Hello,

We rent machines to landscapers and builders. Most of our customers still move slabs, soil and tools over wet ground by barrow. We want a tracked electric transport chassis: a low carrier with a flat deck, steered by radio. We would take 100 a year. Hirers are rarely trained and the machines get knocked about.

It must carry 250 kg. Our racks bolt on with M8 screws in two rows 300 mm apart, four to a row at 200 mm. Empty, it may weigh 260 kg, the limit of our trailer ramps. It has to pass a 1,100 mm gate, be no longer than 1,400 mm, and have its deck no higher than 500 mm for loading by hand. On lawns the average ground pressure, laden, must stay under 20 kPa.

Laden, it should do at least 4 km/h on the flat, climb 12 degrees for as long as needed and 25 degrees briefly, and hold there without power. We need an hour and a half of driving on soft, level ground per charge. Our chargers are 48 V, and our insurance class ends at 3 kW of drive power. It works in rain and mud, so IP54. The driver needs a forward picture and lights.

The upper run of each track must be covered. We want an emergency stop to ISO 13850 on the machine, and a dead machine must still roll when pushed or towed. Our depot has one mechanic with hand tools, who must be able to exchange tracks, wheels and other worn running parts.

Our aim is €14,000 each. I know you as a sheet-metal and turning shop. There is no money for moulds or dies, and your deburring tumbler takes nothing over 300 mm.

Regards,
Fleet purchasing

# The design

## What 510 kg asks for

I size everything at the brief's limits: 260 + 250 = 510 kg, or 5.0 kN. I take rolling resistance on soft ground as a tenth of the weight. The sprocket has 14 teeth at 50 mm pitch, so its pitch radius is 14 × 50 / 2π = 111 mm.

| Case | Working | Result |
|---|---|---|
| Level | 0.1 × 5.0 kN / 2 × 0.111 m | 28 N m a side |
| 12 degrees | (0.208 + 0.098) × 5.0 / 2 × 0.111 | 85 N m |
| 25 degrees | (0.423 + 0.091) × 5.0 / 2 × 0.111 | 143 N m |
| Turn on the spot, friction 0.7 | 0.7 × 5.0 kN × 0.805 / 4 / 0.74 × 0.111 m, plus rolling | about 134 N m |
| Balanced on a ridge | 5.0 kN on one pair of wheels | 2.5 kN a wheel |
| Full torque in reverse | 200 N m / 0.111 m | 1.8 kN in the upper run |

I also allow 2 g on the deck's load, 5 g on the battery, and 1 kN from a stone wedged against a chain case. Tray, straps and chain case aren't yet worked out for the last two.

## Fitting it between gate and lawn

| Question | Chosen | Rejected | Why |
|---|---|---|---|
| Track width | 200 mm | 150 mm | Over 805 mm of ground contact, 200 gives 15.5 kPa and 150 gives 20.7 |
| Motors | lengthwise, right-angle gearboxes | crosswise | Housing, gearbox, motor and brake take 363 mm a side; the hull is 486 inside |
| Gearbox | in the hull, with a chain to the sprocket | on the sprocket's axis | A 110 mm case there would hang to 73 mm above ground, 47 below the belly |
| Battery | ahead of the drives | above them | Motor tops at 276, plus battery 215, strap and pad 6, deck 8: 505 mm |
| Shell | aluminium | steel | Shell and deck are about 16 kg; steel of equal thickness adds about 30 and leaves almost nothing of the 260 kg |

## From motor to track

Each side has a 1.5 kW, 48 V motor, which makes 3 kW together. The difference in their speeds steers. A 15:1 gearbox and an 18 to 30 tooth chain make 25:1. Rated torque is 4.8 × 25 × 0.89 = 107 N m, enough for the 12 degree climb. Speed is 3,000 / 25 × 0.7 m = 84 m a minute, or 5.0 km/h. The 25 degree climb and turns on the spot use the 200 N m peak, for short spells only.

At that peak:

- The gearbox gives 200 × 18 / 30 = 120 N m, against its 130; losses and shocks can use up that margin, so its peak rating must be confirmed.
- The chain pulls 200 / 0.0608 = 3.3 kN. It acts 50 mm outside the nearer shaft bearing, so I put two 6206 bearings in a housing of their own. The outer one carries 3.3 × 96 / 46 = 6.9 kN, and the gearbox sees only torque.
- The rear axle bends under track and chain: 1.8 × 122 + 3.3 × 44 = 365 N m. On 30 mm that is 138 MPa, and about 168 where the jack screws' holes cross its 35 mm middle. Tempered 42CrMo4 yields near 750, but fatigue at those threads has to be worked out.

The sprocket's teeth and rim touch only steel clips in the belt. Nylon drums on both sides carry the rubber.

## Wheels that give way and a track that stays on

Four arms a side carry 120 mm wheels on coil-over shocks. Rigid wheels would be cheaper, but each stone would then lift the hull. A trailing arm lets its wheel rise 60 mm and drop 11. The spring ends at 35 × 43 = 1.5 kN, which is 0.89 kN at the wheel. The ridge case goes into the bump rubber.

On a ridge the wheel's axle bends at the arm with 2.5 kN × 100 mm. On its 25 mm spigot that is 163 MPa, against the 345 at which S355 yields; the weld's fatigue is still to be calculated.

A fixed idler would let the track go slack whenever the first wheel rose. So the idler rides on the first arm and swings forward as that wheel lifts. I estimate that the loop then changes by up to about 13 mm, still to be tested. The idler slides 35 mm in a slot, moved by a screw and clamped by its own nut.

## What €14,000 and no moulds decide

Moulded wheels would need three moulds for 800, 400 and 200 pieces a year. I turn them from cast nylon and give all 14 the same bearings, spacer, washer and nut. Motors, gearboxes, chains, shocks and belts are bought complete.

| Pieces | Material | Process and what it asks |
|---|---|---|
| Side plates | S355, 5 mm | Laser; one plate locates arms, rollers and drive |
| Belly, top frame, battery tray | S235, 2.5 to 3 mm | Laser; belly and tray folded; all welded into one tub |
| Arms | S355, 15 mm plate, turned hub and axle | Welded; bush seats bored afterwards |
| Pivot pins, rear and idler axles, drive shafts | 42CrMo4 | Turned from tempered bar; pins hardened and ground |
| Wheels, rollers, idlers, drums | PA6 | Turned; bearings sit in knurled aluminium cups, since nylon seats open when warm or damp |
| Sprocket hubs, bearing housings, skirt stays | 6061-T6 | Turned |
| Hood, fenders, skirts, deck | 5052-H32, 2 to 8 mm | Laser; most exceed 300 mm, so flat ones get their edges broken on the router and folded ones are brushed as blanks |

## Dry inside, and safe when dead

The screws that hold shell, deck and rear panel to the hull end in closed nuts or blind bosses. A fan draws air through filters, past battery, driver and motors. No electric cable enters a track bay.

The bare deck would lie 8 mm above the battery's terminals, and a 2 g bump can take up about 6 of them. A harder knock could press it onto them and short the battery ahead of the main fuse. So a 1 mm sheet of glass epoxy, 255 × 40 mm, is glued under the coated deck and covers all three terminals.

Spring-applied brakes hold 8 × 25 = 200 N m at each sprocket; 25 degrees needs 118. The stop button has two contacts. One cuts the feed of the main contactor's coil and of both brakes, which then grip; the other disables the motor driver. Neither relies on the control board's software. One pull handle opens both brakes for pushing, or for towing by the eyes in the side plates. Lamps and camera sit in the nose.

## Order of assembly and service

The tub is welded and coated first. Each drive is built on the bench, lowered through the 360 × 680 mm hatch and slid outward. Rear axle, arms, chains and sprockets follow. The track goes on sideways before the idler and first wheel. Electrics, battery, hood, fenders and deck close the machine.

In the depot, ten M6 screws free a fender with its skirt. Once its wheel is off, a shock comes out with two screws, and then the arm, together with its pin, with one M10 screw; the first arm also needs its idler off. Two jack screws move the rear axle to tighten the chains.

## Check against the brief

| Target | Verdict |
|---|---|
| 250 kg; racks | Racks met: eight M8 points. 250 kg open: deck about 128 MPa at 2 g, but 5052-H32 is guaranteed only 130 to 160, so the worst load position must be calculated |
| 260 kg empty | To be weighed: first estimated at 200 kg, but my sum of the pieces is nearer 228 |
| 1,100 wide, 1,400 long, deck 500 | Met: 977 over screw heads, 1,230, 415 mm |
| 20 kPa | Met as an average, 15.5; higher under each wheel |
| 4 km/h; 12 degrees | Speed met, 5.0 km/h; torque met, 107 N m rated against 85; the motor driver's heat on a long climb to be tested |
| 25 degrees, briefly | Torque met, 200 against 143; heating to be tested, tipping to be calculated |
| Hold without power | Brakes met: 200 against 118 N m; grip on wet grass, 0.47 needed, to be tested |
| 1.5 hours | To be tested: 0.7 kW at the tracks, about 1.1 kW drawn from 2.4 kWh, gives 2.2 hours |
| 48 V, 3 kW | Met as rated, 2 × 1.5 kW; whether your insurer counts the higher peak is still to be asked |
| IP54; ISO 13850 | To be tested |
| Picture and lights | Met: camera and two lamps |
| Radio steering | Receiver and controller drawn; the stop when the link fails must still be specified |
| Upper run covered | Met; the front and rear curves of the track stay bare and can draw hands in, so they need guards |
| Push or tow when dead | To be tested: the handle opens both brakes, but pushing also turns gears and motors |
| Depot service | Met by exchanging whole wheels and arms; new bushes need a press |
| €14,000 | Not costed; turned wheels, shared wheel parts and bought drives serve it |
| No moulds; 300 mm tumbler | Met |

Weak spots still open:

- The rear sprocket stands on the ground unsprung, so it passes knocks to the hull; their size is yet to be calculated.
- The arms' ends hang 58 mm above ground beside the tracks, much lower than the belly's 120; is that enough on your sites?
- The first shock's spring clears its wheel axle by only about 2 mm with the rubber crushed, to be checked on the first machine, once the tolerances are added up.
- The deck's insulation lies 7 mm above the battery's terminals, and a 2 g bump can take up about 6 of them; this too must be checked, and the deck stiffened to leave more than 1 mm; the tray can't go lower, as a pivot tube lies 1 mm under it.

design.py (build123d, millimetres) builds the pieces and their assembly, and ends with product, the parts list, where each made piece names the folder of its shop programs. Its other words: bodies: what moves as one, the first standing still; joins: how the copies of a body hold; joints: a tree, each at 0 in the pose drawn; stops: copies that meet at the end of a range; loops: pins that close a linkage; couples: gears, screws, belts and cables; rolls: how it runs on the floor; springs: their two ends; cables: drawn only; order: each copy with the way it comes from, and how far; show: about six seconds of the product at work; along: threaded on before the wire is fixed; carries: the load of its use; yearly: how many are made in a year; spec: the ratings, loads, sizes and flows of such a product; drives: what moves each axis; tools: tool points with their payload. Part 1 of 4:

FILE: design.py
"""Tracked electric transport chassis. The nose points to -y, the vehicle's left side is +x."""

import math

from build123d import *


# ---------------------------------------------------------------- sizes; a pair is (y, z) unless it says otherwise
SIDES = {"left": 1, "right": -1}
HALF_WIDTH = 485
CLEAR = {3: 3.4, 4: 4.5, 5: 5.5, 6: 6.6, 8: 9, 10: 11, 12: 13}  # clearance holes
PITCH = {3: 0.5, 4: 0.7, 5: 0.8, 6: 1, 8: 1.25, 10: 1.5, 12: 1.75, 16: 2, 20: 2.5}  # ISO coarse threads
DECK_THREAD, PANEL_THREAD, TRAY_THREAD, BLOCK_THREAD, HOUSING_THREAD, STUD_THREAD = 8, 6, 6, 4, 8, 8
SIDE_THREAD, GUARD_THREAD = 6, 6
END_THREAD, AXLE_THREAD, PULL_THREAD, JACK_THREAD, CHAIN_WHEEL_THREAD, DISC_THREAD, DRUM_THREAD, NIPPLE_THREAD = 10, 16, 8, 10, 8, 10, 8, 6
LEAD_IN = 0.5  # chamfer on turned edges
EDGE_BREAK = 0.3  # on cut edges that a hand meets: large flat sheets get it from a chamfer mill, large folded ones are brushed as blanks
WELD_PLAY = 0.3  # round a spigot that is welded into a cut hole
NUT_HOLE, NUT_SHANK = {6: 8.75, 8: 10.5}, 1.4  # closed self-clinching nuts: no screw hole leads into the hull
NUT_BODY = {6: (11.1, 8.7, 10, 16), 8: (14, 11, 13, 20)}  # flange, barrel, depth of thread, length

# Tub
TUB_X, SIDE_T, BELLY_T, FRAME_T = 248, 5, 2.5, 3
INSIDE_X = TUB_X - SIDE_T
FLOOR_Z, FRONT_WALL_Y = 120, -515
REAR_WALL_Y = 477
FRAME_TOP, FRAME_END = 403, 394
BELLY_LINE = [(FRONT_WALL_Y, FRAME_TOP - FRAME_T), (FRONT_WALL_Y, 170), (-465, FLOOR_Z), (290, FLOOR_Z), (REAR_WALL_Y, 240), (REAR_WALL_Y, 357), (FRAME_END - 1, FRAME_TOP - FRAME_T)]
SIDE_TOP, AXLE_SLOT_END, TAIL_END = FRAME_TOP - 2, 385, 535
SIDE_NOSE = [(-535, SIDE_TOP), (-560, 385), (-560, 312), (-586, 296), (-586, 200), (-560, 112)]
DROP_OUT = [(285, 112), (310, 100), (AXLE_SLOT_END, 100), (AXLE_SLOT_END, 150)]  # the rear axle goes in here from behind
HORN = [(490, 200), (TAIL_END, 200), (TAIL_END, 320), (482, 358)]  # horns and bumper stand 15 behind the stop button
SIDE_OUTLINE = [*SIDE_NOSE, *DROP_OUT, *HORN, (FRAME_END, SIDE_TOP)]
BUMPER_D, BUMPER_WALL, BUMPER_Z, TOW_EYE, TOW_EYE_D = 30, 2.5, 222, (510, 275), 25  # at the nose a sling goes round the first pivot tube
RIB_T, RIB_W, RIB_TOP = 5, 25, 285  # inside the side plate, behind each shock
TUBE, TUBE_WALL, TUBE_R, TUBE_YS, SHELF_Z = 30, 3, 4, (-60, 335), 289  # cross tubes under the electrics
RIVET_HOLE, RIVET_HEAD_T, RIVET_THREAD = 9, 1.5, (-5, -11.5)  # the electrics stand on the heads of four M6 rivet nuts
TUBE_TOP = SHELF_Z - RIVET_HEAD_T
HATCH_W, HATCH_L = 360, 680
BEAM_T, BEAM_H, BEAM_YS = 5, 20, (-362, 389)  # flat bars on edge, under both ends of the deck
BRACE_T, BRACE_Y = 2.5, -589  # carries the chin
AIR_SLOT, AIR_SLOT_Y, AIR_SLOTS, AIR_SLOT_PITCH = (36, 10), -542, 20, 22  # in the brace

# Cooling: air enters under the chin, passes battery, driver and motors, and leaves under the tail
FILTER_SIZE, FILTER_H, FILTER_FOOT, FILTER_THREAD, INLET_Z, OUTLET_AT = 126, 11, 3, 4, 305, 147
FAN_S, FAN_T, FAN_P, FAN_HOLE, FAN_FL, FAN_BORE = 120, 25, 105, 4.3, 4, 115.6  # side, depth, pitch and size of the holes, flange, duct
FAN_HUB, FAN_BLADES, FAN_ARMS, FAN_ARM, FAN_WIRE, FAN_STUB, FAN_GUARD_WIRE = 42, 7, 4, 3.4, 1.5, 12, 1.6

# Hood
SKIN_T, HULL_X = 2, TUB_X + 2
HULL_TOP = FRAME_TOP + SKIN_T
NOSE_Y, FACE_TOP, FACE_BOTTOM, FACE_X = -660, 364, 278, 230
CHIN, CROWN_Y, TAIL_Y, TAIL = (-592, 210), -535, 395, (485, 360)
HOOD_LINE = [(NOSE_Y, FACE_BOTTOM), (NOSE_Y, FACE_TOP), (CROWN_Y, HULL_TOP), (TAIL_Y, HULL_TOP), TAIL]
CHIN_T, CHIN_GAP, CHIN_LIP_Y = 3, 3, -566  # the chin comes off, for lamps, camera and filter
CHIN_SCREWS = [(x, -577) for x in (-180, 0, 180)]  # (x, y), from below
CHEEK_Y, CHEEK_TOP, BROW_FROM = -605, 364, 3
CHEEK_BOTTOM = CHIN[1] + CHIN[0] - CHEEK_Y  # on the chin, which falls at 45 degrees
SEAM, NOSE_TAB = 0.5, (42, 32)  # the hood's sides are panels of their own, screwed to the tub and to a tab in each cheek
HOOD_TOP_SCREWS = [(side * 226, -270 + 152 * k) for side in SIDES.values() for k in range(5)]  # (x, y)
HOOD_SIDE_SCREWS = [(-526, 385), (374, 382)]
LAMP_X, LAMP_Z, LAMP_D, LAMP_THREAD = 184, 320, 50, 40
BLOCK_W, BLOCK_H, BLOCK_T, BLOCK_R, BLOCK_Z = 96, 44, 35, 12, 339
EYE_D, EYE_PITCH = 15, 29
POCKET_W, POCKET_H, POCKET_DEPTH, POCKET_R = 76, 26, 28, 6  # for the camera
BLOCK_SCREWS = [(x, z) for x in (-43, 43) for z in (-7, 7)]  # (x, z) about the block's middle
BLOCK_TAP_DEPTH = 10

# Deck
DECK_W, DECK_L, DECK_T, DECK_Y, GASKET_T = 416, 730, 8, 23, 2
FOAM_FREE = 1.5  # gaskets and pads are this much thicker than their gap: squeezed by a third
DECK_TOP = HULL_TOP + GASKET_T + DECK_T
DECK_GAP = SKIN_T + GASKET_T
DECK_GASKET, DECK_GASKET_T = (DECK_W - 8, DECK_L - 8), FOAM_FREE * DECK_GAP  # it lies on the tub, inside the hood's opening
DECK_SCREWS = [(side * 193, 174 * k) for side in SIDES.values() for k in range(-2, 3)]  # (x, y) about its middle
DECK_BOSS_D, DECK_TAP_DEPTH, PANEL_BOSS_D, PANEL_TAP_DEPTH = 14, 14, 11, 10  # deck and rear panel seat on blind bosses
PAYLOAD_POINTS = [(x, y) for x in (-150, 150) for y in (-300, -100, 100, 300)]  # M8
SINK_D = 18  # takes an ISO 10642 M8 head

# Fenders and skirts
FENDER_T, SKIRT_T, FLANGE_H = 2, 3, 23
ROOF_LINE = [(-600, 316), (-58, 398), (-8, 398), (447, 248)]
SKIRT_HEM = [(365, 104), (88, 104), (-20, 180), (-115, 104), (-470, 104), (-600, 262)]
PORT, PORT_D = (-30, 300), 82
SLOT_W, SLOT_PITCH, SLOT_TOP, SLOT_BOTTOM, SLOT_LEAN = 15, 54, 254, 172, 64
FRONT_SLOTS, FRONT_SLOT_Y, REAR_SLOTS, REAR_SLOT_Y = 8, -534, 6, 104  # how many, and the first one's upper end
SLOPES = {"front": ROOF_LINE[:2], "rear": ROOF_LINE[2:]}
FLANGES = {"front": (0, 432), "rear": (85, math.dist(*SLOPES["rear"]))}  # from and to, along the slope
FLANGE_SCREWS = {"front": (26, 152, 278, 404), "rear": (120, 280, 440)}
FLANGE_SCREW_H = 14
OUTRIGGERS = [("front", 110), ("front", 350), ("rear", 70)]
OUTRIGGER_T, OUTRIGGER_L, OUTRIGGER_ROOT, OUTRIGGER_TIP = 5, 224, 25, 10
OUTRIGGER_SHIN, OUTRIGGER_KNEE, OUTRIGGER_THROAT = 12, 40, 22  # beside the track's edge its web is so wide, from so far down; there its arm begins
OUTRIGGER_FOOT, OUTRIGGER_FOOT_H, OUTRIGGER_HOLES = (-24, 10), 60, (10, 24)  # from and to about its screws, height, the screws below its top
STAYS, STAY_D, STAY_STUD_L, STAY_TAP_DEPTH = [(-353, 195), (-191, 195), (200, 131)], 16, 15, 16  # through the track's loop, they hold the skirt off it
TOMMY_D, TOMMY_AT = 6, 200  # a stay is tightened with a bar through this hole

# Track
TRACK_X, TRACK_W, TRACK_PITCH, BELT_T, LUG_H = 370, 200, 50, 10, 12
WINDOW_W, CLIP_L, CLIP_H, CLIP_T = 28, 22, 12, 1.5  # a steel clip wraps each bar between two windows
LUG_ROWS = [[(29, 22), (56, 22), (83, 20)], [(35, 34), (74, 30)]]  # (distance from the middle, width) in rows that alternate
LUG_L, RIB_L, RIB_H = 20, 28, 4
GUIDE_X, GUIDE_W, GUIDE_L, GUIDE_H = 25, 12, 24, 14

# Wheels and suspension
WHEEL_D, IDLER_D, ROLLER_D = 120, 140, 70
WHEEL_W, TYRE_W, WAIST_D, ROLLER_WAIST_D = 120, 25, 46, 40
CUP_D, CUP_L, CUP_LIP, CUP_KNURL = 53, 14.5, (41, 2.2), 0.5  # warmth and damp open nylon by 0.4, so each bearing sits in a cup whose knurl bites deeper
WHEEL_X = TRACK_X - WHEEL_W / 2
WHEEL_Z = LUG_H + BELT_T + WHEEL_D / 2
WHEEL_YS = [-455 + 185 * k for k in range(4)]
IDLER, TOP_ROLLER, ROLLER_SPAN = (-584, 182), PORT, 335
SMALL_BEARING, LARGE_BEARING = (25, 47, 12), (30, 62, 16)  # 6005 and 6206: bore, outside, width
ARM_L, ARM_T, ARM_ROOT_D, ARM_EAR_D, ARM_HEAD_D, PIVOT_Z = 115, 15, 66, 36, 48, 147  # the arms trail
ROCKER_Y = -531
PIVOT_TUBE_D, PIVOT_TUBE_WALL, PIVOT_BOSS_D, PIVOT_BOSS_L, PIVOT_PLUG_L, PIVOT_X = 36, 3, 40, 48, 24, TUB_X + 4
PIVOT_D, PIN_SPIGOT_D, PIN_SPIGOT_L, PIN_HEAD_T, PIN_SINK, PIN_SEAT_L, PIN_TAP_DEPTH = 30, 25, 38, 4, (17, 11), 40, 20
ARM_HUB_D, ARM_HUB_L, BUSH_D, BUSH_L, BUSH_FLANGE_D, BUSH_FLANGE_T, THRUST_T, ARM_PLAY = 48, 45, 34, 20, 42, 2, 1, 0.2
END_WASHER_T, WHEEL_WASHER_T = 3, 4
ARM_X = PIVOT_X + THRUST_T + BUSH_FLANGE_T
PIVOT_END = ARM_X + ARM_HUB_L + BUSH_FLANGE_T + ARM_PLAY
SHOCK_L, STROKE, SHOCK_SAG, SHOCK_X, SHOCK_EYE_W = 165, 40, 6, 289.5, 20  # the empty vehicle stands on so much of the stroke
SHOCK_BODY_END, SPRING_FROM, SPRING_TO, SPRING_D, SPRING_WIRE = 88, 26, 142, 36, 5.5
SPRING_RATE, SPRING_PRELOAD = 35, 3  # N/mm and mm: the wheels sink a sixth of their travel empty, and a third laden
ROCKER_SHOCK, ARM_SHOCK = ((36, -38), 30), ((44, -56), 10)  # the lower eye about the pivot, and the lean to the rear
SHOCK_SEAT_X = SHOCK_X - SHOCK_EYE_W / 2
AXLE_D, SPIGOT_D, AXLE_END_L, STUD_D, STUD_SPIGOT_D, STUD_TAP_DEPTH = 30, 25, 29, 20, 16, 15
BOSS_D, BOSS_FOOT_D, BOSS_FOOT_T, SHOULDER_D, SHOULDER_L, SHOULDER_SEAT = 25, 44, 6, 10, 30, 9.7  # a shoulder screw stands so deep in its boss

# Tensioner: a captive screw draws the idler's axle along a slot in the rocker, and the idler's nut clamps it there
TAKE_UP, NECK_D, NECK_FLATS, COLLAR_D, AXLE_HEAD_T = (-20, 15), 32, 25, 42, 4
ROCKER_NOSE, ROCKER_WALL, ROCKER_H, ROCKER_R, NUT_ROOM, PULL_L = 54, 8, 54, 12, 17, 80
PULL_X, PULL_Y = ARM_X + ARM_T / 2, IDLER[0] - ROCKER_NOSE  # its key passes between hull and track, from the front

# Sprocket and chain
SPROCKET_TEETH, SPROCKET_T, TOOTH_H, TOOTH_ROOT_W, TOOTH_TIP_W = 14, 10, 14, 22, 10
SPROCKET_R = SPROCKET_TEETH * TRACK_PITCH / math.tau - BELT_T / 2
SPROCKET = (350, SPROCKET_R + BELT_T + LUG_H)
DRUM_L, DRUM_RIM, DRUM_BOSS_D, DRUM_BORE, DRUM_RECESS, DRUM_PCD, DRUM_WASHER_T = 48, 21, 172, 140, (188, 10), 156, 1.6  # the drums bear on the belt, outside its guides
SPROCKET_PCD, CHAIN_WHEEL_PCD, HUB_SPIGOT_D, HUB_L, HUB_FLANGE_T, REAR_AXLE_D, AXLE_WASHER_T = 100, 88, 72, 104, 18, 35, 2.5
AXLE_SHIM_T, NUT_WASHER_T = 1.5, 4  # shims of 0 to 3 a side fit the rear axle to the welded and coated tub; hardened washers lie under its nuts
CHAIN_X, CHAIN_PITCH, CHAIN_LINKS, CHAIN_ROLLER, CHAIN_TOOTH_T, CHAIN_WHEEL_T = 292, 12.7, 44, 8.51, 7, 21  # 08B-2, within the track's width
PINION_TEETH, CHAIN_WHEEL_TEETH, PINION_L = 18, 30, 28
CHAIN_TOP = 72  # the direction in which the chain's upper run lies off both axes
HUB_X = CHAIN_X - CHAIN_WHEEL_T / 2
PINION_X = HUB_X + CHAIN_WHEEL_T - PINION_L
CHAIN_SLOT = (-2, 8)  # two jack screws move the rear axle so far, which takes up 14 of worn chain
JACK_X, JACK_Y, JACK_L, JACK_PAD = 222, SPROCKET[0] - 26, 60, (36, 10, 20)
CHAIN_FLANGE_D, CHAIN_FLANGE_T, HUB_FLANGE_D, PINION_HUB_D = 104, 8, 120, 52
GUARD_X, GUARD_BACK_T, GUARD_T, GUARD_W, GUARD_RADII, GUARD_PLAY, GUARD_DRAIN = TRACK_X - TRACK_W / 2, 3, 2, 40, (71, 50), 1, 5
HOOP_X, HOOP_SEAM, SLEEVE_D, SLEEVE_FOOT_D = GUARD_X + GUARD_BACK_T, 1, 38, 46
POST_D, POST_SPIGOT_D, POST_ANGLES, POST_TAP_DEPTH = 14, 8, (0, 235), 12

# Drive
GEAR_RATIO, GEARBOX, GEARBOX_NECK, HYPOID_DROP = 15, 110, 85, 32
HOUSING_D, HOUSING_L, HOUSING_SPIGOT_D, HOUSING_PCD, GEARBOX_PCD = 122, 60, 74, 94, 96
HOUSING_SPIGOT_L, HOUSING_NOSE = GUARD_X - 0.5 - INSIDE_X, (54, GUARD_BACK_T)  # the spigot closes the slot in the chain guard, and the nose stands in it
HOUSING_SCREW_DEPTH, HOUSING_TAP_DEPTH = 18, 24  # threads toward the side plate, and toward the gearbox
HOUSING_X = INSIDE_X - HOUSING_L
SEAL_D, SEAL_W, O_RING_D, O_RING_CORD, O_GROOVE_W, O_GROOVE_DEPTH = 47, 7, 110, 2.5, 3.4, 2  # the O-ring lies outside the bolts
COLLAR_X, COLLAR_L, SHAFT_X, SHAFT_END_D = HOUSING_X + 21, 30, 110, 25
KEY_W, KEY_H, KEY_DEPTH, END_TAP_DEPTH = 8, 7, 4, 24  # DIN 6885 on a shaft of 25
KEYS = [(150, 40), (PINION_X + PINION_L / 2, 25)]  # (x, length): in the gearbox, in the pinion
MOTOR_X, MOTOR_SIZE, MOTOR_L, MOTOR_SPIGOT_D, MOTOR_PCD, MOTOR_SHAFT_D, MOTOR_FLANGE_T = HOUSING_X - GEARBOX / 2, 110, 150, 95, 130, 19, 12
MOTOR_LEADS, HALL_LEAD, LEAD_X = (138, 118, 98), 58, 72  # on the terminal box: back from the flange, out from the axis
BRAKE_D, BRAKE_L, BRAKE_PCD, BRAKE_DISC_T, BRAKE_PLATE_T, BRAKE_GAP = 103, 42.8, 90, 7, 6, 0.2
YOKE_AT, YOKE_W, YOKE_RADII, YOKE_PIN, LEVER_L, LEVER_SWING = 32, 12, (54, 59), 6, 108, 10  # the brakes' hand release: one handle at the tail opens both
RELEASE_PULL, RELEASE_STEM, RELEASE_STEM_D, RELEASE_BODY, CABLE_STOP = 19, 30, 12, 50, (60, 48, 4)

# Battery and electrics
BATTERY, BATTERY_Y, TRAY_Z, TRAY_T = (300, 230, 215), -197, 169, 3
HANDLE_X, HANDLE_WELL, HANDLE_D = 85, (70, 120, 50), 18  # two handles, sunk in the battery's lid
STRAP_W, STRAP_T, STRAP_YS, STRAP_SCREW_X, STRAP_END_X, PAD_GAP = 30, 2, (-55, 50), 167, 178, 4
PAD_T, TRAY_Y, BATTERY_STOP = FOAM_FREE * PAD_GAP, BATTERY[1] / 2 + 1, (200, 4, 30)
PLUS_X, MINUS_X, CHARGE_X, POLE_Y = 80, 35, -135, BATTERY[1] / 2 - 24
INSULATION_W, INSULATION_T = 40, 1  # under the deck, 11 past the battery's terminals all round
PLATE_W, PLATE_T = 350, 5
PLATE_TOP = SHELF_Z + PLATE_T
PLATE_SCREWS = [(x, y) for x in (-160, 160) for y in TUBE_YS]
FOOT_T = 4
UNITS = {  # middle (x, y), size of the case, screw holes about the middle, screw size
    "Motor driver": ((0, 75), (220, 150, 55), [(x, y) for x in (-95, 95) for y in (-81, 81)], 4),
    "Contactor": ((PLUS_X, 255), (56, 56, 60), [(-35, 0), (35, 0)], 4),
    "Fuse holder": ((110, -33), (90, 28, 30), [(-52, 0), (52, 0)], 4),
    "Control fuse": ((12, 237), (22, 36, 24), [(0, -25), (0, 25)], 4),
    "Converter": ((-10, 308), (70, 50, 32), [(-42, 0), (42, 0)], 4),
    "Receiver": ((-110, 300), (45, 28, 16), [(-29, 0), (29, 0)], 4),
}
STUD_Z, MAIN_LEAD_X, MAIN_LEAD_D, CLIP_YS, CLIP_REACH = 26, 140, 10, (15, 165, 300), 13
MAIN_LEAD_H = MAIN_LEAD_D / 2 + 2.3
WALL_CLIP_YS, WALL_LEAD_X, WALL_LEAD_Z = (-420, -180, 90, 220), 6.5 - INSIDE_X, 302  # leads run along the right wall, clear of the hatch
BOARD_W, BOARD_L, BOARD_T, BOARD_R, BOARD_AT, STANDOFF_H = 120, 90, 1.6, 3, (-90, 215), 10
BOARD_HOLES = [(x, y) for x in (-55, 55) for y in (-40, 40)]
BOARD_PLUGS = {"supply": (40, 36), "stop": (15, 36), "receiver": (-15, 36), "charger": (-40, 36), "contactor": (42, 14), "fan": (-48, 8), "release": (-32, 8),
               "left brake": (40, -36), "driver": (15, -36), "lamps": (-15, -36), "right brake": (-40, -36)}
PANEL_W, PANEL_H, PANEL_T, PANEL_Z, PANEL_WINDOW = 420, 100, 2, 300, (380, 62)
PANEL_Y, PANEL_GASKET_T = REAR_WALL_Y + GASKET_T + PANEL_T, FOAM_FREE * GASKET_T
PANEL_SCREWS = [(x, z) for x in (-195, -65, 65, 195) for z in (-40, 40)]
FITTINGS = {"Stop button": (0, 22), "Isolator": (128, 22), "Gauge": (-65, 28), "Charge socket": (-120, 24), "Release guide": (62, 22)}  # x, thread
ANTENNA_XS, ANTENNA_THREAD = (175, -175), 16
NOSE_SOCKET, NOSE_SOCKET_THREAD = (-170, WALL_LEAD_Z), 20  # (x, z)

CONTROLLER, GRIP_W = (235, 120, 54), 60
CONTROLLER_AT, CONTROLLER_TURN, ANTENNA_LEANS = (-27, -429), -15, (2, -7)


# ---------------------------------------------------------------- places that follow from the sizes
def toward(point, length, angle):
    return (point[0] + length * math.cos(math.radians(angle)), point[1] + length * math.sin(math.radians(angle)))


def bearing_of(a, b):
    return math.degrees(math.atan2(b[1] - a[1], b[0] - a[0]))


def bolt_circle(d, count, start=0, about=(0, 0)):
    return [toward(about, d / 2, start + 360 * k / count) for k in range(count)]


def on_roof(slope, along, above):
    """A point so far along a fender's slope, and so far above its top face."""
    angle = bearing_of(*SLOPES[slope])
    return toward(toward(SLOPES[slope][0], along, angle), above, angle + 90)


def belt_normal(a, b):
    """The outward direction, in degrees, of a belt that runs anticlockwise from wheel a to wheel b, each (centre, radius)."""
    return bearing_of(a[0], b[0]) - math.degrees(math.acos((a[1] - b[1]) / math.dist(a[0], b[0])))


def belt_runs(wheels):
    """For each wheel: its centre and radius, the direction at which the belt meets it, the wrap, and the straight run after it."""
    runs = []
    for before, wheel, after in zip(wheels[-1:] + wheels, wheels, wheels[1:] + wheels[:1]):
        meets = belt_normal(before, wheel)
        runs.append((*wheel, meets, (belt_normal(wheel, after) - meets) % 360, math.sqrt(math.dist(wheel[0], after[0]) ** 2 - (wheel[1] - after[1]) ** 2)))
    return runs


def chain_radius(teeth):
    return CHAIN_PITCH / 2 / math.sin(math.pi / teeth)


def chain_centres():
    """The distance between the axes at which the chain closes."""
    centres = CHAIN_LINKS * CHAIN_PITCH / 4
    for _ in range(20):
        lean = math.asin((chain_radius(CHAIN_WHEEL_TEETH) - chain_radius(PINION_TEETH)) / centres)
        wrapped = CHAIN_WHEEL_TEETH * (0.5 + lean / math.pi) + PINION_TEETH * (0.5 - lean / math.pi)
        centres = (CHAIN_LINKS - wrapped) * CHAIN_PITCH / 2 / math.cos(lean)
    return centres


def about(point, origin):
    return (point[0] - origin[0], point[1] - origin[1])


def swing(k, stroke):
    """How far the k-th arm has turned from where it stands, at that much of its shock's stroke."""
    a, b = math.dist(PIVOTS[k], SHOCK_FEET[k]), math.dist(PIVOTS[k], SHOCK_HEADS[k])
    standing, turned = (math.degrees(math.acos((a * a + b * b - (SHOCK_L - used) ** 2) / (2 * a * b))) for used in (SHOCK_SAG, stroke))
    return standing - turned


WHEELS = [(y, WHEEL_Z) for y in WHEEL_YS]
ARM_FALL = math.degrees(math.asin((PIVOT_Z - WHEEL_Z) / ARM_L))
PIVOTS = [(ROCKER_Y, PIVOT_Z), *[toward(wheel, ARM_L, 180 - ARM_FALL) for wheel in WHEELS[1:]]]
SHOCK_MOUNTS = [ROCKER_SHOCK, *[ARM_SHOCK for _ in WHEELS[1:]]]
SHOCK_FEET = [(pivot[0] + y, pivot[1] + z) for pivot, ((y, z), _) in zip(PIVOTS, SHOCK_MOUNTS)]
SHOCK_ANGLES = [90 - lean for _, lean in SHOCK_MOUNTS]
SHOCK_HEADS = [toward(foot, SHOCK_L - SHOCK_SAG, angle) for foot, angle in zip(SHOCK_FEET, SHOCK_ANGLES)]
SWINGS = [(swing(k, 0), swing(k, STROKE)) for k in range(len(WHEELS))]
TRACK_WHEELS = [(SPROCKET, SPROCKET_R), (TOP_ROLLER, ROLLER_D / 2), (IDLER, IDLER_D / 2), (WHEELS[0], WHEEL_D / 2)]
ROLLERS = [TOP_ROLLER, toward(TOP_ROLLER, ROLLER_SPAN, belt_normal(*TRACK_WHEELS[1:3]) + 90)]
CHAIN_ANGLE = CHAIN_TOP + math.degrees(math.acos((chain_radius(CHAIN_WHEEL_TEETH) - chain_radius(PINION_TEETH)) / chain_centres()))
OUTPUT = toward(SPROCKET, chain_centres(), CHAIN_ANGLE)
MOTOR_AT = (OUTPUT[0] - GEARBOX_NECK, OUTPUT[1] + HYPOID_DROP)
CHAIN_WHEELS = [(SPROCKET, chain_radius(CHAIN_WHEEL_TEETH)), (OUTPUT, chain_radius(PINION_TEETH))]
CHAIN_UNDER = belt_normal(*CHAIN_WHEELS[::-1])
SLOT_MIDDLE, SLOT_TRAVEL = (OUTPUT[0] - sum(CHAIN_SLOT) / 2, OUTPUT[1]), CHAIN_SLOT[1] - CHAIN_SLOT[0]  # the guard moves with the rear axle, past the pinion
GUARD_WHEELS = list(zip((SPROCKET, SLOT_MIDDLE), GUARD_RADII))
GUARD_POSTS = [toward(SPROCKET, GUARD_RADII[0] + GUARD_T + POST_D / 2, angle) for angle in POST_ANGLES]
CHAIN_WHEEL_SCREWS, DISC_SCREWS, DRUM_SCREWS = (bolt_circle(d, 6) for d in (CHAIN_WHEEL_PCD, SPROCKET_PCD, DRUM_PCD))
HOUSING_SCREWS, GEARBOX_SCREWS = bolt_circle(HOUSING_PCD, 6), bolt_circle(GEARBOX_PCD, 4)
RELEASE_X, LEVER_Y = MOTOR_X - LEVER_L, MOTOR_AT[0] - MOTOR_L - YOKE_AT
JACK_PAD_TOP = FLOOR_Z + (JACK_Y - JACK_PAD[1] - BELLY_LINE[3][0]) * math.tan(math.radians(bearing_of(*BELLY_LINE[3:5])))  # under the belly's slope
CABLE_STOP_Y, CABLE_STOP_TOP = TUBE_YS[1] - TUBE / 2 + TUBE_R, TUBE_TOP - TUBE
FENDER_SCREWS = [on_roof(slope, along, FLANGE_SCREW_H) for slope in SLOPES for along in FLANGE_SCREWS[slope]]
OUTRIGGER_SCREWS = [on_roof(slope, along, -FENDER_T - down) for slope, along in OUTRIGGERS for down in OUTRIGGER_HOLES]
SIDE_NUTS = {SIDE_THREAD: FENDER_SCREWS + OUTRIGGER_SCREWS, DECK_THREAD: HOOD_SIDE_SCREWS + STAYS}  # the first of all stands in the nose tab
HOOD_HEM = [(TAIL[0], 222), (ROOF_LINE[3][0], 222), ROOF_LINE[3], on_roof("rear", 30, 0), (10, 365), (-205, 365), on_roof("front", 390, 0), on_roof("front", 80, 0),
            (-521, 240), (-545, CHIN[1])]  # the lower edge of the hood's sides lies above the outriggers
FAN_SCREWS = [(side * FAN_P / 2, way * FAN_P / 2) for side in SIDES.values() for way in (-1, 1)]
HATCH_SCREWS = [(x, y + DECK_Y) for x, y in DECK_SCREWS]
STRAP_SCREWS = [(side * STRAP_SCREW_X, y) for y in STRAP_YS for side in SIDES.values()]
UNIT_SCREWS = [(at[0] + x, at[1] + y) for at, _, holes, _ in UNITS.values() for x, y in holes]
CLIP_SCREWS = [(MAIN_LEAD_X + CLIP_REACH, y) for y in CLIP_YS]
STANDOFFS = [(BOARD_AT[0] + x, BOARD_AT[1] + y) for x, y in BOARD_HOLES]
PLATE_TAPS = {3: STANDOFFS, 4: UNIT_SCREWS, 5: CLIP_SCREWS}
UP, DOWN = (Align.CENTER, Align.CENTER, Align.MIN), (Align.CENTER, Align.CENTER, Align.MAX)


# ---------------------------------------------------------------- sketches that many pieces share
def stepped(steps, start=0, inside=False, edge=LEAD_IN):
    """The (diameter, z) line of a row of (diameter, length) steps, with every proud corner chamfered."""
    way, line, z = -1 if inside else 1, [], start
    for k, (d, length) in enumerate(steps):
        before, after = (steps[j][0] if 0 <= j < len(steps) else d - way * 10 for j in (k - 1, k + 1))
        first, last = (min(edge, way * (d - other) / 2) for other in (before, after))
        line += [(d - way * 2 * first, z), (d, z + first)] if first > 0 else [(d, z)]
        z += length
        line += [(d, z - last), (d - way * 2 * last, z)] if last > 0 else [(d, z)]
    return [point for point, before in zip(line, [None] + line) if before is None or math.dist(point, before) > 1e-6]


def half_section(outside, inside=None):
    """What is revolved about z: between an outer and an inner (diameter, z) line."""
    inside = inside or [(0, outside[0][1]), (0, outside[-1][1])]
    with BuildSketch(Plane.XZ) as section:
        Polygon(*[(d / 2, z) for d, z in outside + inside[::-1]], align=None)
    return section.sketch


def folded(line, t, plane, side=1):
    """The section of a folded sheet: line is one face, the metal lies to its left (side 1) or right (-1); inside radius t."""
    heads = [bearing_of(a, b) for a, b in zip(line, line[1:])]
    turns = [(b - a + 180) % 360 - 180 for a, b in zip(heads[:1] + heads, heads + heads[-1:])]
    other = [toward(p, t / math.cos(math.radians(turn / 2)), head + turn / 2 + side * 90) for p, head, turn in zip(line, heads[:1] + heads, turns)]
    with BuildSketch(plane) as section:
        Polygon(*(line + other[::-1])[::side], align=None)
        for near, far, turn in list(zip(line, other, turns))[1:-1]:
            for corner, radius in zip((near, far), (2 * t, t) if turn * side > 0 else (t, 2 * t)):
                fillet(section.vertices().sort_by_distance((*corner, 0))[0], radius)
    return section.sketch


def cut_edges(sheet, t, least):
    """The edges of a folded sheet's cut faces that are at least so long."""
    rims = sheet.faces().filter_by(GeomType.PLANE).filter_by(lambda face: 2 * face.area / face.outer_wire().length < t)
    return rims.edges().filter_by(lambda edge: edge.length >= least)


def outline(points, radius=0, plane=Plane.XY):
    area = sum(a[0] * b[1] - a[1] * b[0] for a, b in zip(points, points[1:] + points[:1]))
    with BuildSketch(plane) as shape:
        Polygon(*(points if area > 0 else points[::-1]), align=None)
        if radius:
            fillet(shape.vertices(), radius)
    return shape.sketch


def holes(*groups, plane=Plane.XY):
    """Circles: each group is (diameter, places)."""
    with BuildSketch(plane) as circles:
        for d, places in groups:
            with Locations(*places):
                Circle(d / 2)
    return circles.sketch


def hexagon(flats, z=0):
    with BuildSketch(Plane.XY.offset(z)) as shape:
        RegularPolygon(flats / 2, 6, major_radius=False)
    return shape.sketch


def keyed_bore(d, key_w, key_top):
    with BuildSketch() as bore:
        Circle(d / 2)
        Rectangle(key_top, key_w, align=(Align.MIN, Align.CENTER))
    return bore.sketch


def panel_plane(a, b):
    """The plane of a strip that runs across the vehicle from a to b: its x is the vehicle's, its y runs from a to b."""
    return Plane((0, *a), x_dir=(1, 0, 0), z_dir=(0, *toward((0, 0), 1, bearing_of(a, b) + 90)))


def belt_loop(wheels, offset):
    """What a belt encloses that lies so far off these wheels."""
    runs = belt_runs([(centre, radius + offset) for centre, radius in wheels])
    with BuildSketch() as loop:
        with BuildLine():
            for centre, radius, meets, wrap, straight in runs:
                leaves = toward(centre, radius, meets + wrap)
                CenterArc(centre, radius, meets, wrap)
                Line(leaves, toward(leaves, straight, meets + wrap + 90))
        make_face()
    return loop.sketch


# ---------------------------------------------------------------- tub
INLET = Plane((0, FRONT_WALL_Y, INLET_Z), x_dir=(1, 0, 0), z_dir=(0, 1, 0))  # both lie on the hull's outer face and look inward
OUTLET = panel_plane(toward(BELLY_LINE[3], OUTLET_AT, bearing_of(*BELLY_LINE[3:5])), BELLY_LINE[4])


def make_side_plate():
    with BuildPart() as plate:
        extrude(outline(SIDE_OUTLINE, 6), SIDE_T)
        extrude(holes((PIVOT_BOSS_D + WELD_PLAY, PIVOTS), (SPIGOT_D + WELD_PLAY, ROLLERS), (STUD_SPIGOT_D + WELD_PLAY, SHOCK_HEADS), (TOW_EYE_D, [TOW_EYE]),
                      (HOUSING_SPIGOT_D + WELD_PLAY, [OUTPUT]), (CLEAR[HOUSING_THREAD], bolt_circle(HOUSING_PCD, 6, about=OUTPUT)),
                      (NUT_HOLE[SIDE_THREAD], SIDE_NUTS[SIDE_THREAD][1:]), (NUT_HOLE[DECK_THREAD], SIDE_NUTS[DECK_THREAD])), SIDE_T, mode=Mode.SUBTRACT)
        with BuildSketch():
            SlotCenterPoint((AXLE_SLOT_END, SPROCKET[1]), (SPROCKET[0] + CHAIN_SLOT[0], SPROCKET[1]), LARGE_BEARING[0] + WELD_PLAY)
        extrude(amount=SIDE_T, mode=Mode.SUBTRACT)
    return plate.part


def make_side_rib():
    with BuildPart() as rib:
        with BuildSketch():
            Rectangle(RIB_W, RIB_T)
        extrude(amount=RIB_TOP - FLOOR_Z - BELLY_T)
    return rib.part


def make_round_tube(d, wall, half):
    with BuildPart() as tube:
        with BuildSketch():
            Circle(d / 2)
            Circle(d / 2 - wall, mode=Mode.SUBTRACT)
        extrude(amount=half, both=True)
    return tube.part


def make_bumper():
    return make_round_tube(BUMPER_D, BUMPER_WALL, INSIDE_X)


def make_jack_pad():
    with BuildPart() as pad:
        with BuildSketch(Plane.YZ):
            Rectangle(*JACK_PAD[1:])
        extrude(amount=JACK_PAD[0] / 2, both=True)
    return pad.part


def make_cable_stop():
    """It hangs under the rear cross tube; the sheaths of the release cables butt against it."""
    width, height, t = CABLE_STOP
    with BuildPart() as stop:
        with BuildSketch() as shape:
            Rectangle(width, height, align=(Align.CENTER, Align.MAX))
            fillet(shape.vertices().group_by(Axis.Y)[0], 6)
        extrude(amount=t)
        extrude(holes((t, [(side * RELEASE_X, MOTOR_AT[1] - CABLE_STOP_TOP) for side in SIDES.values()])), t, mode=Mode.SUBTRACT)
    return stop.part


def make_belly_plate():
    rear = Plane((0, REAR_WALL_Y, PANEL_Z), x_dir=(1, 0, 0), z_dir=(0, -1, 0))
    with BuildPart() as belly:
        extrude(folded(BELLY_LINE, BELLY_T, Plane.YZ), INSIDE_X, both=True)
        with BuildSketch(rear):
            RectangleRounded(*PANEL_WINDOW, 8)
        extrude(amount=BELLY_T, mode=Mode.SUBTRACT)
        extrude(holes((PANEL_BOSS_D + WELD_PLAY, PANEL_SCREWS), plane=rear), BELLY_T, mode=Mode.SUBTRACT)
        for vent in (INLET, OUTLET):
            extrude(holes((FAN_BORE, [(0, 0)]), (CLEAR[FILTER_THREAD], FAN_SCREWS), plane=vent), BELLY_T, mode=Mode.SUBTRACT)
        extrude(holes((NOSE_SOCKET_THREAD + 0.3, [NOSE_SOCKET]), plane=Plane.XZ.offset(-FRONT_WALL_Y)), -BELLY_T, mode=Mode.SUBTRACT)
    return belly.part


def make_top_frame():
    with BuildPart() as frame:
        with BuildSketch():
            with Locations((0, FRONT_WALL_Y)):
                Rectangle(2 * INSIDE_X, FRAME_END - FRONT_WALL_Y, align=(Align.CENTER, Align.MIN))
            with Locations((0, DECK_Y)):
                RectangleRounded(HATCH_W, HATCH_L, 10, mode=Mode.SUBTRACT)
        extrude(amount=FRAME_T)
        extrude(holes((DECK_BOSS_D + WELD_PLAY, HATCH_SCREWS), (NUT_HOLE[DECK_THREAD], HOOD_TOP_SCREWS)), FRAME_T, mode=Mode.SUBTRACT)
    return frame.part


def make_nose_brace():
    with BuildPart() as brace:
        with BuildSketch():
            with Locations((0, BRACE_Y)):
                Rectangle(2 * INSIDE_X, FRONT_WALL_Y - BRACE_Y, align=(Align.CENTER, Align.MIN))
            with Locations((0, AIR_SLOT_Y)), GridLocations(AIR_SLOT_PITCH, 0, AIR_SLOTS, 1):
                SlotOverall(*AIR_SLOT, rotation=90, mode=Mode.SUBTRACT)
        extrude(amount=BRACE_T)
        extrude(holes((CLEAR[TRAY_THREAD], CHIN_SCREWS)), BRACE_T, mode=Mode.SUBTRACT)
    return brace.part


def make_hatch_beam():
    with BuildPart() as beam:
        with BuildSketch(Plane.YZ):
            Rectangle(BEAM_T, BEAM_H)
        extrude(amount=INSIDE_X, both=True)
    return beam.part


def make_bulkhead():
    height = TUBE_TOP - TUBE - FLOOR_Z - BELLY_T
    with BuildPart() as wall:
        with BuildSketch():
            Rectangle(2 * INSIDE_X, height, align=(Align.CENTER, Align.MIN))
            with Locations((0, height / 2)), GridLocations(150, 0, 3, 1):
                RectangleRounded(110, 80, 20, mode=Mode.SUBTRACT)
        extrude(amount=BELLY_T)
    return wall.part


def make_cross_tube():
    with BuildPart() as tube:
        with BuildSketch(Plane.YZ):
            RectangleRounded(TUBE, TUBE, TUBE_R)
            RectangleRounded(TUBE - 2 * TUBE_WALL, TUBE - 2 * TUBE_WALL, TUBE_R - TUBE_WALL, mode=Mode.SUBTRACT)
        extrude(amount=INSIDE_X, both=True)
        extrude(holes((RIVET_HOLE, {(x, 0) for x, _ in PLATE_SCREWS})), TUBE, mode=Mode.SUBTRACT)
    return tube.part


def tapped_end(d, depth, end, way):
    """The inner line of a blind thread in an end face, which looks along way (1 or -1): thread, then the drill's run-out and point."""
    core, drilled = d - PITCH[d], depth + 3 * PITCH[d]
    line = [(0, drilled + 0.3 * core), (core, drilled), (core, depth), (d, depth), (d, 0)]
    return [(dia, end - way * deep) for dia, deep in line][::way]


DECK_BOSS = stepped([(DECK_BOSS_D + 4, DECK_TAP_DEPTH), (DECK_BOSS_D, FRAME_T + DECK_GAP)], -DECK_TAP_DEPTH, edge=0.3)
PANEL_BOSS = stepped([(PANEL_BOSS_D + 4, PANEL_TAP_DEPTH + 1), (PANEL_BOSS_D, BELLY_T + GASKET_T)], -PANEL_TAP_DEPTH - 1, edge=0.3)


def make_blind_boss(line, d, depth):
    """Seal-welded from behind, its spigot stands proud by the gasket's gap."""
    with BuildPart() as boss:
        revolve(half_section(line, [(0, line[0][1]), *tapped_end(d, depth, line[-1][1], 1)]), Axis.Z)
    return boss.part


def make_deck_boss():
    return make_blind_boss(DECK_BOSS, DECK_THREAD, DECK_TAP_DEPTH)


def make_panel_boss():
    return make_blind_boss(PANEL_BOSS, PANEL_THREAD, PANEL_TAP_DEPTH)


PIVOT_BOSS = stepped([(PIVOT_TUBE_D - 2 * PIVOT_TUBE_WALL - WELD_PLAY, PIVOT_PLUG_L), (PIVOT_BOSS_D, PIVOT_BOSS_L)], -PIVOT_PLUG_L - PIVOT_BOSS_L)
PIN_SEAT = stepped([(PIN_SPIGOT_D - 1, 2), (PIN_SPIGOT_D, PIN_SEAT_L)], -PIN_SEAT_L - 2, inside=True)[1:]  # H7, and the boring bar's run-out
PIN_FITS = (PIN_SPIGOT_D - 0.02, PIVOT_D - 0.04)  # g6 in the boss, f7 in the bushes
PIVOT_PIN = stepped([(PIN_FITS[0], PIN_SPIGOT_L), (PIN_FITS[1], PIVOT_END - PIVOT_X), (ARM_HUB_D, PIN_HEAD_T)], -PIN_SPIGOT_L)
PIN_SCREW_AT = PIVOT_PIN[-1][1] - PIN_SINK[1]


def make_pivot_tube():
    return make_round_tube(PIVOT_TUBE_D, PIVOT_TUBE_WALL, PIVOT_X - PIVOT_BOSS_L)


def make_pivot_boss():
    """Welded into its tube on the bench, then into the side plate from outside; its thread is blind."""
    with BuildPart() as boss:
        revolve(half_section(PIVOT_BOSS, [(0, PIVOT_BOSS[0][1]), *tapped_end(END_THREAD, PIN_TAP_DEPTH, PIN_SEAT[0][1], 1), *PIN_SEAT]), Axis.Z)
    return boss.part


def make_pivot_pin():
    """Hardened and ground; one screw draws its shoulder onto the boss, so a worn pin is changed."""
    bore = [(CLEAR[END_THREAD], -PIN_SPIGOT_L), (CLEAR[END_THREAD], PIN_SCREW_AT), (PIN_SINK[0], PIN_SCREW_AT), (PIN_SINK[0], PIVOT_PIN[-1][1])]
    with BuildPart() as pin:
        revolve(half_section(PIVOT_PIN, bore), Axis.Z)
    return pin.part


AXLE_SHOULDER_X = INSIDE_X - AXLE_SHIM_T - AXLE_WASHER_T
REAR_AXLE_END = [(LARGE_BEARING[0], HUB_X + HUB_L - 2 - AXLE_SHOULDER_X), (20, 33)]  # seat of sleeve and bearings, M20
REAR_AXLE = stepped([*REAR_AXLE_END[::-1], (REAR_AXLE_D, 2 * AXLE_SHOULDER_X), *REAR_AXLE_END], -AXLE_SHOULDER_X - sum(length for _, length in REAR_AXLE_END))


def make_rear_axle():
    with BuildPart() as axle:
        revolve(half_section(REAR_AXLE), Axis.Z)
        extrude(holes((JACK_THREAD, [(0, side * JACK_X) for side in SIDES.values()]), plane=Plane.YZ), REAR_AXLE_D, both=True, mode=Mode.SUBTRACT)
    return axle.part


def stub_axle(spigot, shoulder):
    """A welded spigot, a shoulder for the inner ring, the seat of two 6005 bearings and an M16 end."""
    return stepped([(SPIGOT_D, spigot), (AXLE_D, shoulder), (SMALL_BEARING[0], WHEEL_W - 2), (AXLE_THREAD, AXLE_END_L)], -spigot)


WHEEL_AXLE = stub_axle(ARM_T, WHEEL_X - ARM_X - ARM_T)
ROLLER_AXLE = stub_axle(SIDE_T, WHEEL_X - TUB_X)
NECK_L = ARM_T - 1
IDLER_AXLE = stepped([(COLLAR_D, AXLE_HEAD_T), (NECK_D, NECK_L), (SMALL_BEARING[0], WHEEL_X + WHEEL_W - 2 - ARM_X - NECK_L), (AXLE_THREAD, AXLE_END_L)], -AXLE_HEAD_T)


def make_wheel_axle():
    with BuildPart() as axle:
        revolve(half_section(WHEEL_AXLE), Axis.Z)
    return axle.part


def make_roller_axle():
    with BuildPart() as axle:
        revolve(half_section(ROLLER_AXLE), Axis.Z)
    return axle.part


def make_idler_axle():
    """Its head lies behind the rocker, and its neck's flats slide in the slot."""
    with BuildPart() as axle:
        revolve(half_section(IDLER_AXLE), Axis.Z)
        with Locations(*[(0, way * NECK_FLATS, 0) for way in (-1, 1)]):
            Box(NECK_D, NECK_FLATS, NECK_L, align=UP, mode=Mode.SUBTRACT)
        extrude(holes((PULL_THREAD, [(0, ARM_T / 2)]), plane=Plane.YZ), NECK_D, both=True, mode=Mode.SUBTRACT)
    return axle.part


SHOCK_BOSS = stepped([(STUD_SPIGOT_D, SIDE_T), (BOSS_FOOT_D, BOSS_FOOT_T), (BOSS_D, SHOCK_SEAT_X - TUB_X - BOSS_FOOT_T)], -SIDE_T)
ARM_STUD = stepped([(STUD_SPIGOT_D, ARM_T), (STUD_D, SHOCK_SEAT_X - ARM_X - ARM_T)], -ARM_T)


def shoulder_seat(end):
    """The H7 bore in which a shoulder screw stands, so that its thread takes no bending."""
    return [(SHOULDER_D, end - SHOULDER_SEAT), (SHOULDER_D, end)]


def make_shock_boss():
    seat = shoulder_seat(SHOCK_BOSS[-1][1])
    with BuildPart() as boss:
        revolve(half_section(SHOCK_BOSS, [(0, -SIDE_T), *tapped_end(STUD_THREAD, STUD_TAP_DEPTH, seat[0][1], 1), *seat]), Axis.Z)
    return boss.part


def make_arm_stud():
    seat = shoulder_seat(ARM_STUD[-1][1])
    with BuildPart() as stud:
        revolve(half_section(ARM_STUD, [(STUD_THREAD, -ARM_T), (STUD_THREAD, seat[0][1]), *seat]), Axis.Z)
    return stud.part


def make_battery_tray():
    half, legs = TRAY_Y, TRAY_Z - FLOOR_Z - BELLY_T
    with BuildPart() as tray:
        extrude(folded([(-half, -legs), (-half, 0), (half, 0), (half, -legs)], TRAY_T, Plane.YZ, -1), STRAP_END_X, both=True)
        with BuildSketch():
            with GridLocations(140, 0, 2, 1):
                RectangleRounded(110, 170, 20)
        extrude(amount=-TRAY_T, mode=Mode.SUBTRACT)
        extrude(holes((NUT_HOLE[TRAY_THREAD], STRAP_SCREWS)), -TRAY_T, mode=Mode.SUBTRACT)
    return tray.part


def make_battery_stop():
    with BuildPart() as stop:
        with BuildSketch(Plane.YZ):
            Rectangle(*BATTERY_STOP[1:])
        extrude(amount=BATTERY_STOP[0] / 2, both=True)
    return stop.part


def make_battery_strap():
    half, height = BATTERY[0] / 2 + 1, BATTERY[2] + PAD_GAP
    with BuildPart() as strap:
        extrude(folded([(-STRAP_END_X, 0), (-half, 0), (-half, height), (half, height), (half, 0), (STRAP_END_X, 0)], STRAP_T, Plane.XZ), STRAP_W / 2, both=True)
        extrude(holes((CLEAR[6], [(-STRAP_SCREW_X, 0), (STRAP_SCREW_X, 0)])), STRAP_T, mode=Mode.SUBTRACT)
    return strap.part


def make_battery_pad():
    with BuildPart() as pad:
        with BuildSketch():
            RectangleRounded(BATTERY[0] - 20, STRAP_W, 3)
        extrude(amount=PAD_T)
    return pad.part


def make_electronics_plate():
    with BuildPart() as plate:
        with BuildSketch():
            with Locations((0, sum(TUBE_YS) / 2)):
                RectangleRounded(PLATE_W, TUBE_YS[1] - TUBE_YS[0] + TUBE, 8)
        extrude(amount=PLATE_T)
        extrude(holes((CLEAR[6], PLATE_SCREWS), *PLATE_TAPS.items()), PLATE_T, mode=Mode.SUBTRACT)
    return plate.part


def make_rear_panel():
    with BuildPart() as panel:
        with BuildSketch():
            RectangleRounded(PANEL_W, PANEL_H, 8)
        extrude(amount=PANEL_T)
        extrude(holes((CLEAR[6], PANEL_SCREWS), *[(thread + 0.3, [(x, 0)]) for x, thread in FITTINGS.values()], (ANTENNA_THREAD + 0.4, [(x, 0) for x in ANTENNA_XS])), PANEL_T, mode=Mode.SUBTRACT)
    return panel.part


def make_gasket(size, t, window, boss_d, bosses):
    with BuildPart() as gasket:
        with BuildSketch():
            RectangleRounded(*size, 8)
            RectangleRounded(*window, 8, mode=Mode.SUBTRACT)
        extrude(amount=t)
        extrude(holes((boss_d, bosses)), t, mode=Mode.SUBTRACT)
    return gasket.part


def make_panel_gasket():
    return make_gasket((PANEL_W, PANEL_H), PANEL_GASKET_T, PANEL_WINDOW, PANEL_BOSS_D, PANEL_SCREWS)

# ---------------------------------------------------------------- hood, deck and fenders
def make_hood(edge_break=EDGE_BREAK):
    """Lamp face, top and tail in one strip."""
    face, out = Plane.XZ.offset(-NOSE_Y), HULL_X + 5
    foot, corner, crown = HOOD_LINE[:3]
    slope = math.dist(corner, crown)
    trims = [  # the nose narrows toward the lamp face
        (panel_plane(corner, crown), [(FACE_X, -3), (FACE_X, BROW_FROM), (TUB_X, slope - 1), (out, slope - 1), (out, -3)]),
        (panel_plane(foot, corner), [(FACE_X, -1), (FACE_X, FACE_TOP - FACE_BOTTOM - SKIN_T), (out, FACE_TOP - FACE_BOTTOM - SKIN_T), (out, -1)]),
    ]
    with BuildPart() as hood:
        extrude(folded(HOOD_LINE, SKIN_T, Plane.YZ, -1), TUB_X - SEAM, both=True)
        for plane, points in trims:
            for side in SIDES.values():
                extrude(outline([(side * x, y) for x, y in points], plane=plane), 4, both=True, mode=Mode.SUBTRACT)
        with BuildSketch(Plane.XY.offset(FRAME_TOP)):
            with Locations((0, DECK_Y)):
                RectangleRounded(DECK_GASKET[0] + 2, DECK_GASKET[1] + 2, 9)
        extrude(amount=SKIN_T, mode=Mode.SUBTRACT)
        extrude(holes((CLEAR[DECK_THREAD], HOOD_TOP_SCREWS), plane=Plane.XY.offset(FRAME_TOP)), SKIN_T, mode=Mode.SUBTRACT)
        extrude(holes((LAMP_THREAD + 0.5, [(side * LAMP_X, LAMP_Z) for side in SIDES.values()]), (20, [(0, BLOCK_Z)]),
                      (CLEAR[4], [(x, BLOCK_Z + z) for x, z in BLOCK_SCREWS]), plane=face), -SKIN_T, mode=Mode.SUBTRACT)
        if edge_break:
            chamfer(cut_edges(hood, SKIN_T, 2 * SKIN_T), edge_break)
    return hood.part


def make_chin_cover(edge_break=EDGE_BREAK):
    """Its lip is screwed to the nose brace, and it slides out forward between the cheeks."""
    top, half = (NOSE_Y + CHIN_GAP, FACE_BOTTOM - CHIN_GAP), INSIDE_X - 1
    with BuildPart() as cover:
        extrude(folded([(CHIN_LIP_Y, CHIN[1]), CHIN, top], CHIN_T, Plane.YZ, -1), half, both=True)
        for side in SIDES.values():
            extrude(outline([(side * (FACE_X - 1.5), 0), (side * half, 57), (side * half, 0)], plane=panel_plane(top, CHIN)), CHIN_T + 1, both=True, mode=Mode.SUBTRACT)
        extrude(holes((NUT_HOLE[TRAY_THREAD], CHIN_SCREWS), plane=Plane.XY.offset(CHIN[1])), CHIN_T, mode=Mode.SUBTRACT)
        if edge_break:
            chamfer(cut_edges(cover, CHIN_T, 2 * CHIN_T), edge_break)
    return cover.part


def make_hood_side():
    with BuildPart() as side:
        extrude(outline([CHIN, (CHEEK_Y, CHEEK_BOTTOM), (CHEEK_Y, CHEEK_TOP), (CROWN_Y, FRAME_TOP), (CROWN_Y, HULL_TOP), (TAIL_Y, HULL_TOP), TAIL, *HOOD_HEM]), SKIN_T)
        extrude(holes((CLEAR[SIDE_THREAD], FENDER_SCREWS), (CLEAR[DECK_THREAD], HOOD_SIDE_SCREWS)), SKIN_T, mode=Mode.SUBTRACT)
    return side.part


def make_nose_tab():
    with BuildPart() as tab:
        with BuildSketch():
            with Locations((CHEEK_Y, FENDER_SCREWS[0][1])):
                RectangleRounded(*NOSE_TAB, 3, align=(Align.MIN, Align.CENTER))
        extrude(amount=SIDE_T)
        extrude(holes((NUT_HOLE[SIDE_THREAD], FENDER_SCREWS[:1])), SIDE_T, mode=Mode.SUBTRACT)
    return tab.part


FACE_CORNER = (FACE_X, NOSE_Y + SKIN_T, FACE_TOP - SKIN_T)
CHEEK_CORNERS = [FACE_CORNER, (TUB_X, CHEEK_Y, CHEEK_TOP), (TUB_X, CHEEK_Y, CHEEK_BOTTOM), (FACE_X, NOSE_Y + SKIN_T, FACE_BOTTOM - SKIN_T)]
NOSE_SLOPE = bearing_of(*HOOD_LINE[1:3])
BROW_CORNERS = [(FACE_X, *toward(toward(HOOD_LINE[1], BROW_FROM, NOSE_SLOPE), SKIN_T, NOSE_SLOPE - 90)), (TUB_X, CROWN_Y, FRAME_TOP), (TUB_X, CHEEK_Y, CHEEK_TOP)]


def facet_plane(corners, side=1):
    """The inner face of one of the nose's facets; on the left side its z looks outward."""
    a, b, c = (Vector(side * x, y, z) for x, y, z in corners[:3])
    return Plane(a, x_dir=b - a, z_dir=(c - a).cross(b - a))


def make_facet(corners):
    with BuildPart() as facet:
        extrude(outline([tuple(facet_plane(corners).to_local_coords(Vector(corner)))[:2] for corner in corners], 0.5), SKIN_T)
    return facet.part


def make_cheek():
    return make_facet(CHEEK_CORNERS)


def make_brow():
    return make_facet(BROW_CORNERS)


def make_sensor_block():
    with BuildPart() as block:
        with BuildSketch():
            RectangleRounded(BLOCK_W, BLOCK_H, BLOCK_R)
        extrude(amount=BLOCK_T)
        chamfer(block.edges().group_by(Axis.Z)[-1], 1)
        with BuildSketch():
            RectangleRounded(POCKET_W, POCKET_H, POCKET_R)
        extrude(amount=POCKET_DEPTH, mode=Mode.SUBTRACT)
        extrude(holes((EYE_D, [(k * EYE_PITCH, 0) for k in (-1, 0, 1)])), BLOCK_T, mode=Mode.SUBTRACT)
        with Locations(*BLOCK_SCREWS):
            add(make_tapped_hole(BLOCK_THREAD, BLOCK_TAP_DEPTH, -1), mode=Mode.SUBTRACT)
    return block.part


def make_tapped_hole(d, depth, way):
    """The room of a blind thread in a face at z = 0 that looks along way."""
    line = tapped_end(d, depth, 0, way)
    with BuildPart() as hole:
        revolve(outline([(dia / 2, z) for dia, z in line] + [(0, 0)], plane=Plane.XZ), Axis.Z)
    return hole.part


def make_deck():
    with BuildPart() as deck:
        with BuildSketch():
            RectangleRounded(DECK_W, DECK_L, 8)
        extrude(amount=DECK_T)
        with Locations(Plane.XY.offset(DECK_T)), Locations(*DECK_SCREWS):
            CounterSinkHole(CLEAR[DECK_THREAD] / 2, SINK_D / 2, counter_sink_angle=90)
        with Locations(Plane.XY.offset(DECK_T)), Locations(*PAYLOAD_POINTS):
            CounterSinkHole(NUT_HOLE[DECK_THREAD] / 2, NUT_HOLE[DECK_THREAD] / 2 + EDGE_BREAK, counter_sink_angle=90)  # the nuts bite the sharp edge below
    return deck.part


def make_deck_gasket():
    return make_gasket(DECK_GASKET, DECK_GASKET_T, (HATCH_W, HATCH_L), DECK_BOSS_D, DECK_SCREWS)


def make_deck_insulation():
    """Glued under the coated deck, it keeps a bent deck from shorting the battery."""
    with BuildPart() as sheet:
        with BuildSketch():
            RectangleRounded(PLUS_X - CHARGE_X + INSULATION_W, INSULATION_W, 3)
        extrude(amount=INSULATION_T)
    return sheet.part


def make_fender_left(edge_break=EDGE_BREAK):
    """x = 0 lies on the hood's side."""
    root = 2 * FENDER_T
    with BuildPart() as fender:
        extrude(folded(ROOF_LINE, FENDER_T, Plane.YZ.offset(root), -1), HALF_WIDTH - SKIRT_T - HULL_X - root, dir=(1, 0, 0))
        for slope, (start, end) in FLANGES.items():
            angle = bearing_of(*SLOPES[slope])
            across_roof = Plane((0, *on_roof(slope, end, 0)), x_dir=(1, 0, 0), z_dir=(0, *toward((0, 0), -1, angle)))
            extrude(folded([(0, FLANGE_H), (0, -FENDER_T), (root + 5, -FENDER_T)], FENDER_T, across_roof), end - start)
        extrude(holes((CLEAR[SIDE_THREAD], FENDER_SCREWS), plane=Plane.YZ), FENDER_T, mode=Mode.SUBTRACT)
        if edge_break:
            chamfer(cut_edges(fender, FENDER_T, 2 * FLANGE_H).group_by(Axis.X)[:-1], edge_break)  # the outer edge is welded to the skirt
    return fender.part


def make_fender_right(edge_break=EDGE_BREAK):
    with BuildPart() as fender:
        add(make_fender_left(edge_break))
        mirror(about=Plane.YZ, mode=Mode.REPLACE)
    return fender.part


def make_skirt():
    slots = [(FRONT_SLOT_Y + k * SLOT_PITCH, SLOT_LEAN) for k in range(FRONT_SLOTS)] + [(REAR_SLOT_Y + k * SLOT_PITCH, -SLOT_LEAN) for k in range(REAR_SLOTS)]
    with BuildPart() as skirt:
        extrude(outline(ROOF_LINE + SKIRT_HEM, 2), SKIRT_T)
        with BuildSketch():
            with Locations(PORT):
                Circle(PORT_D / 2)
            for y, lean in slots:
                SlotCenterPoint((y + lean / 2, (SLOT_TOP + SLOT_BOTTOM) / 2), (y, SLOT_TOP), SLOT_W)
        extrude(amount=SKIRT_T, mode=Mode.SUBTRACT)
        extrude(holes((CLEAR[SIDE_THREAD], STAYS)), SKIRT_T, mode=Mode.SUBTRACT)
    return skirt.part


SKIRT_STAY = stepped([(DECK_THREAD, STAY_STUD_L), (STAY_D, HALF_WIDTH - SKIRT_T - TUB_X)], -STAY_STUD_L)


def make_skirt_stay():
    with BuildPart() as stay:
        revolve(half_section(SKIRT_STAY, [(0, -STAY_STUD_L), *tapped_end(SIDE_THREAD, STAY_TAP_DEPTH, SKIRT_STAY[-1][1], 1)]), Axis.Z)
        extrude(holes((TOMMY_D, [(0, TOMMY_AT)]), plane=Plane.YZ), STAY_D, both=True, mode=Mode.SUBTRACT)
    return stay.part
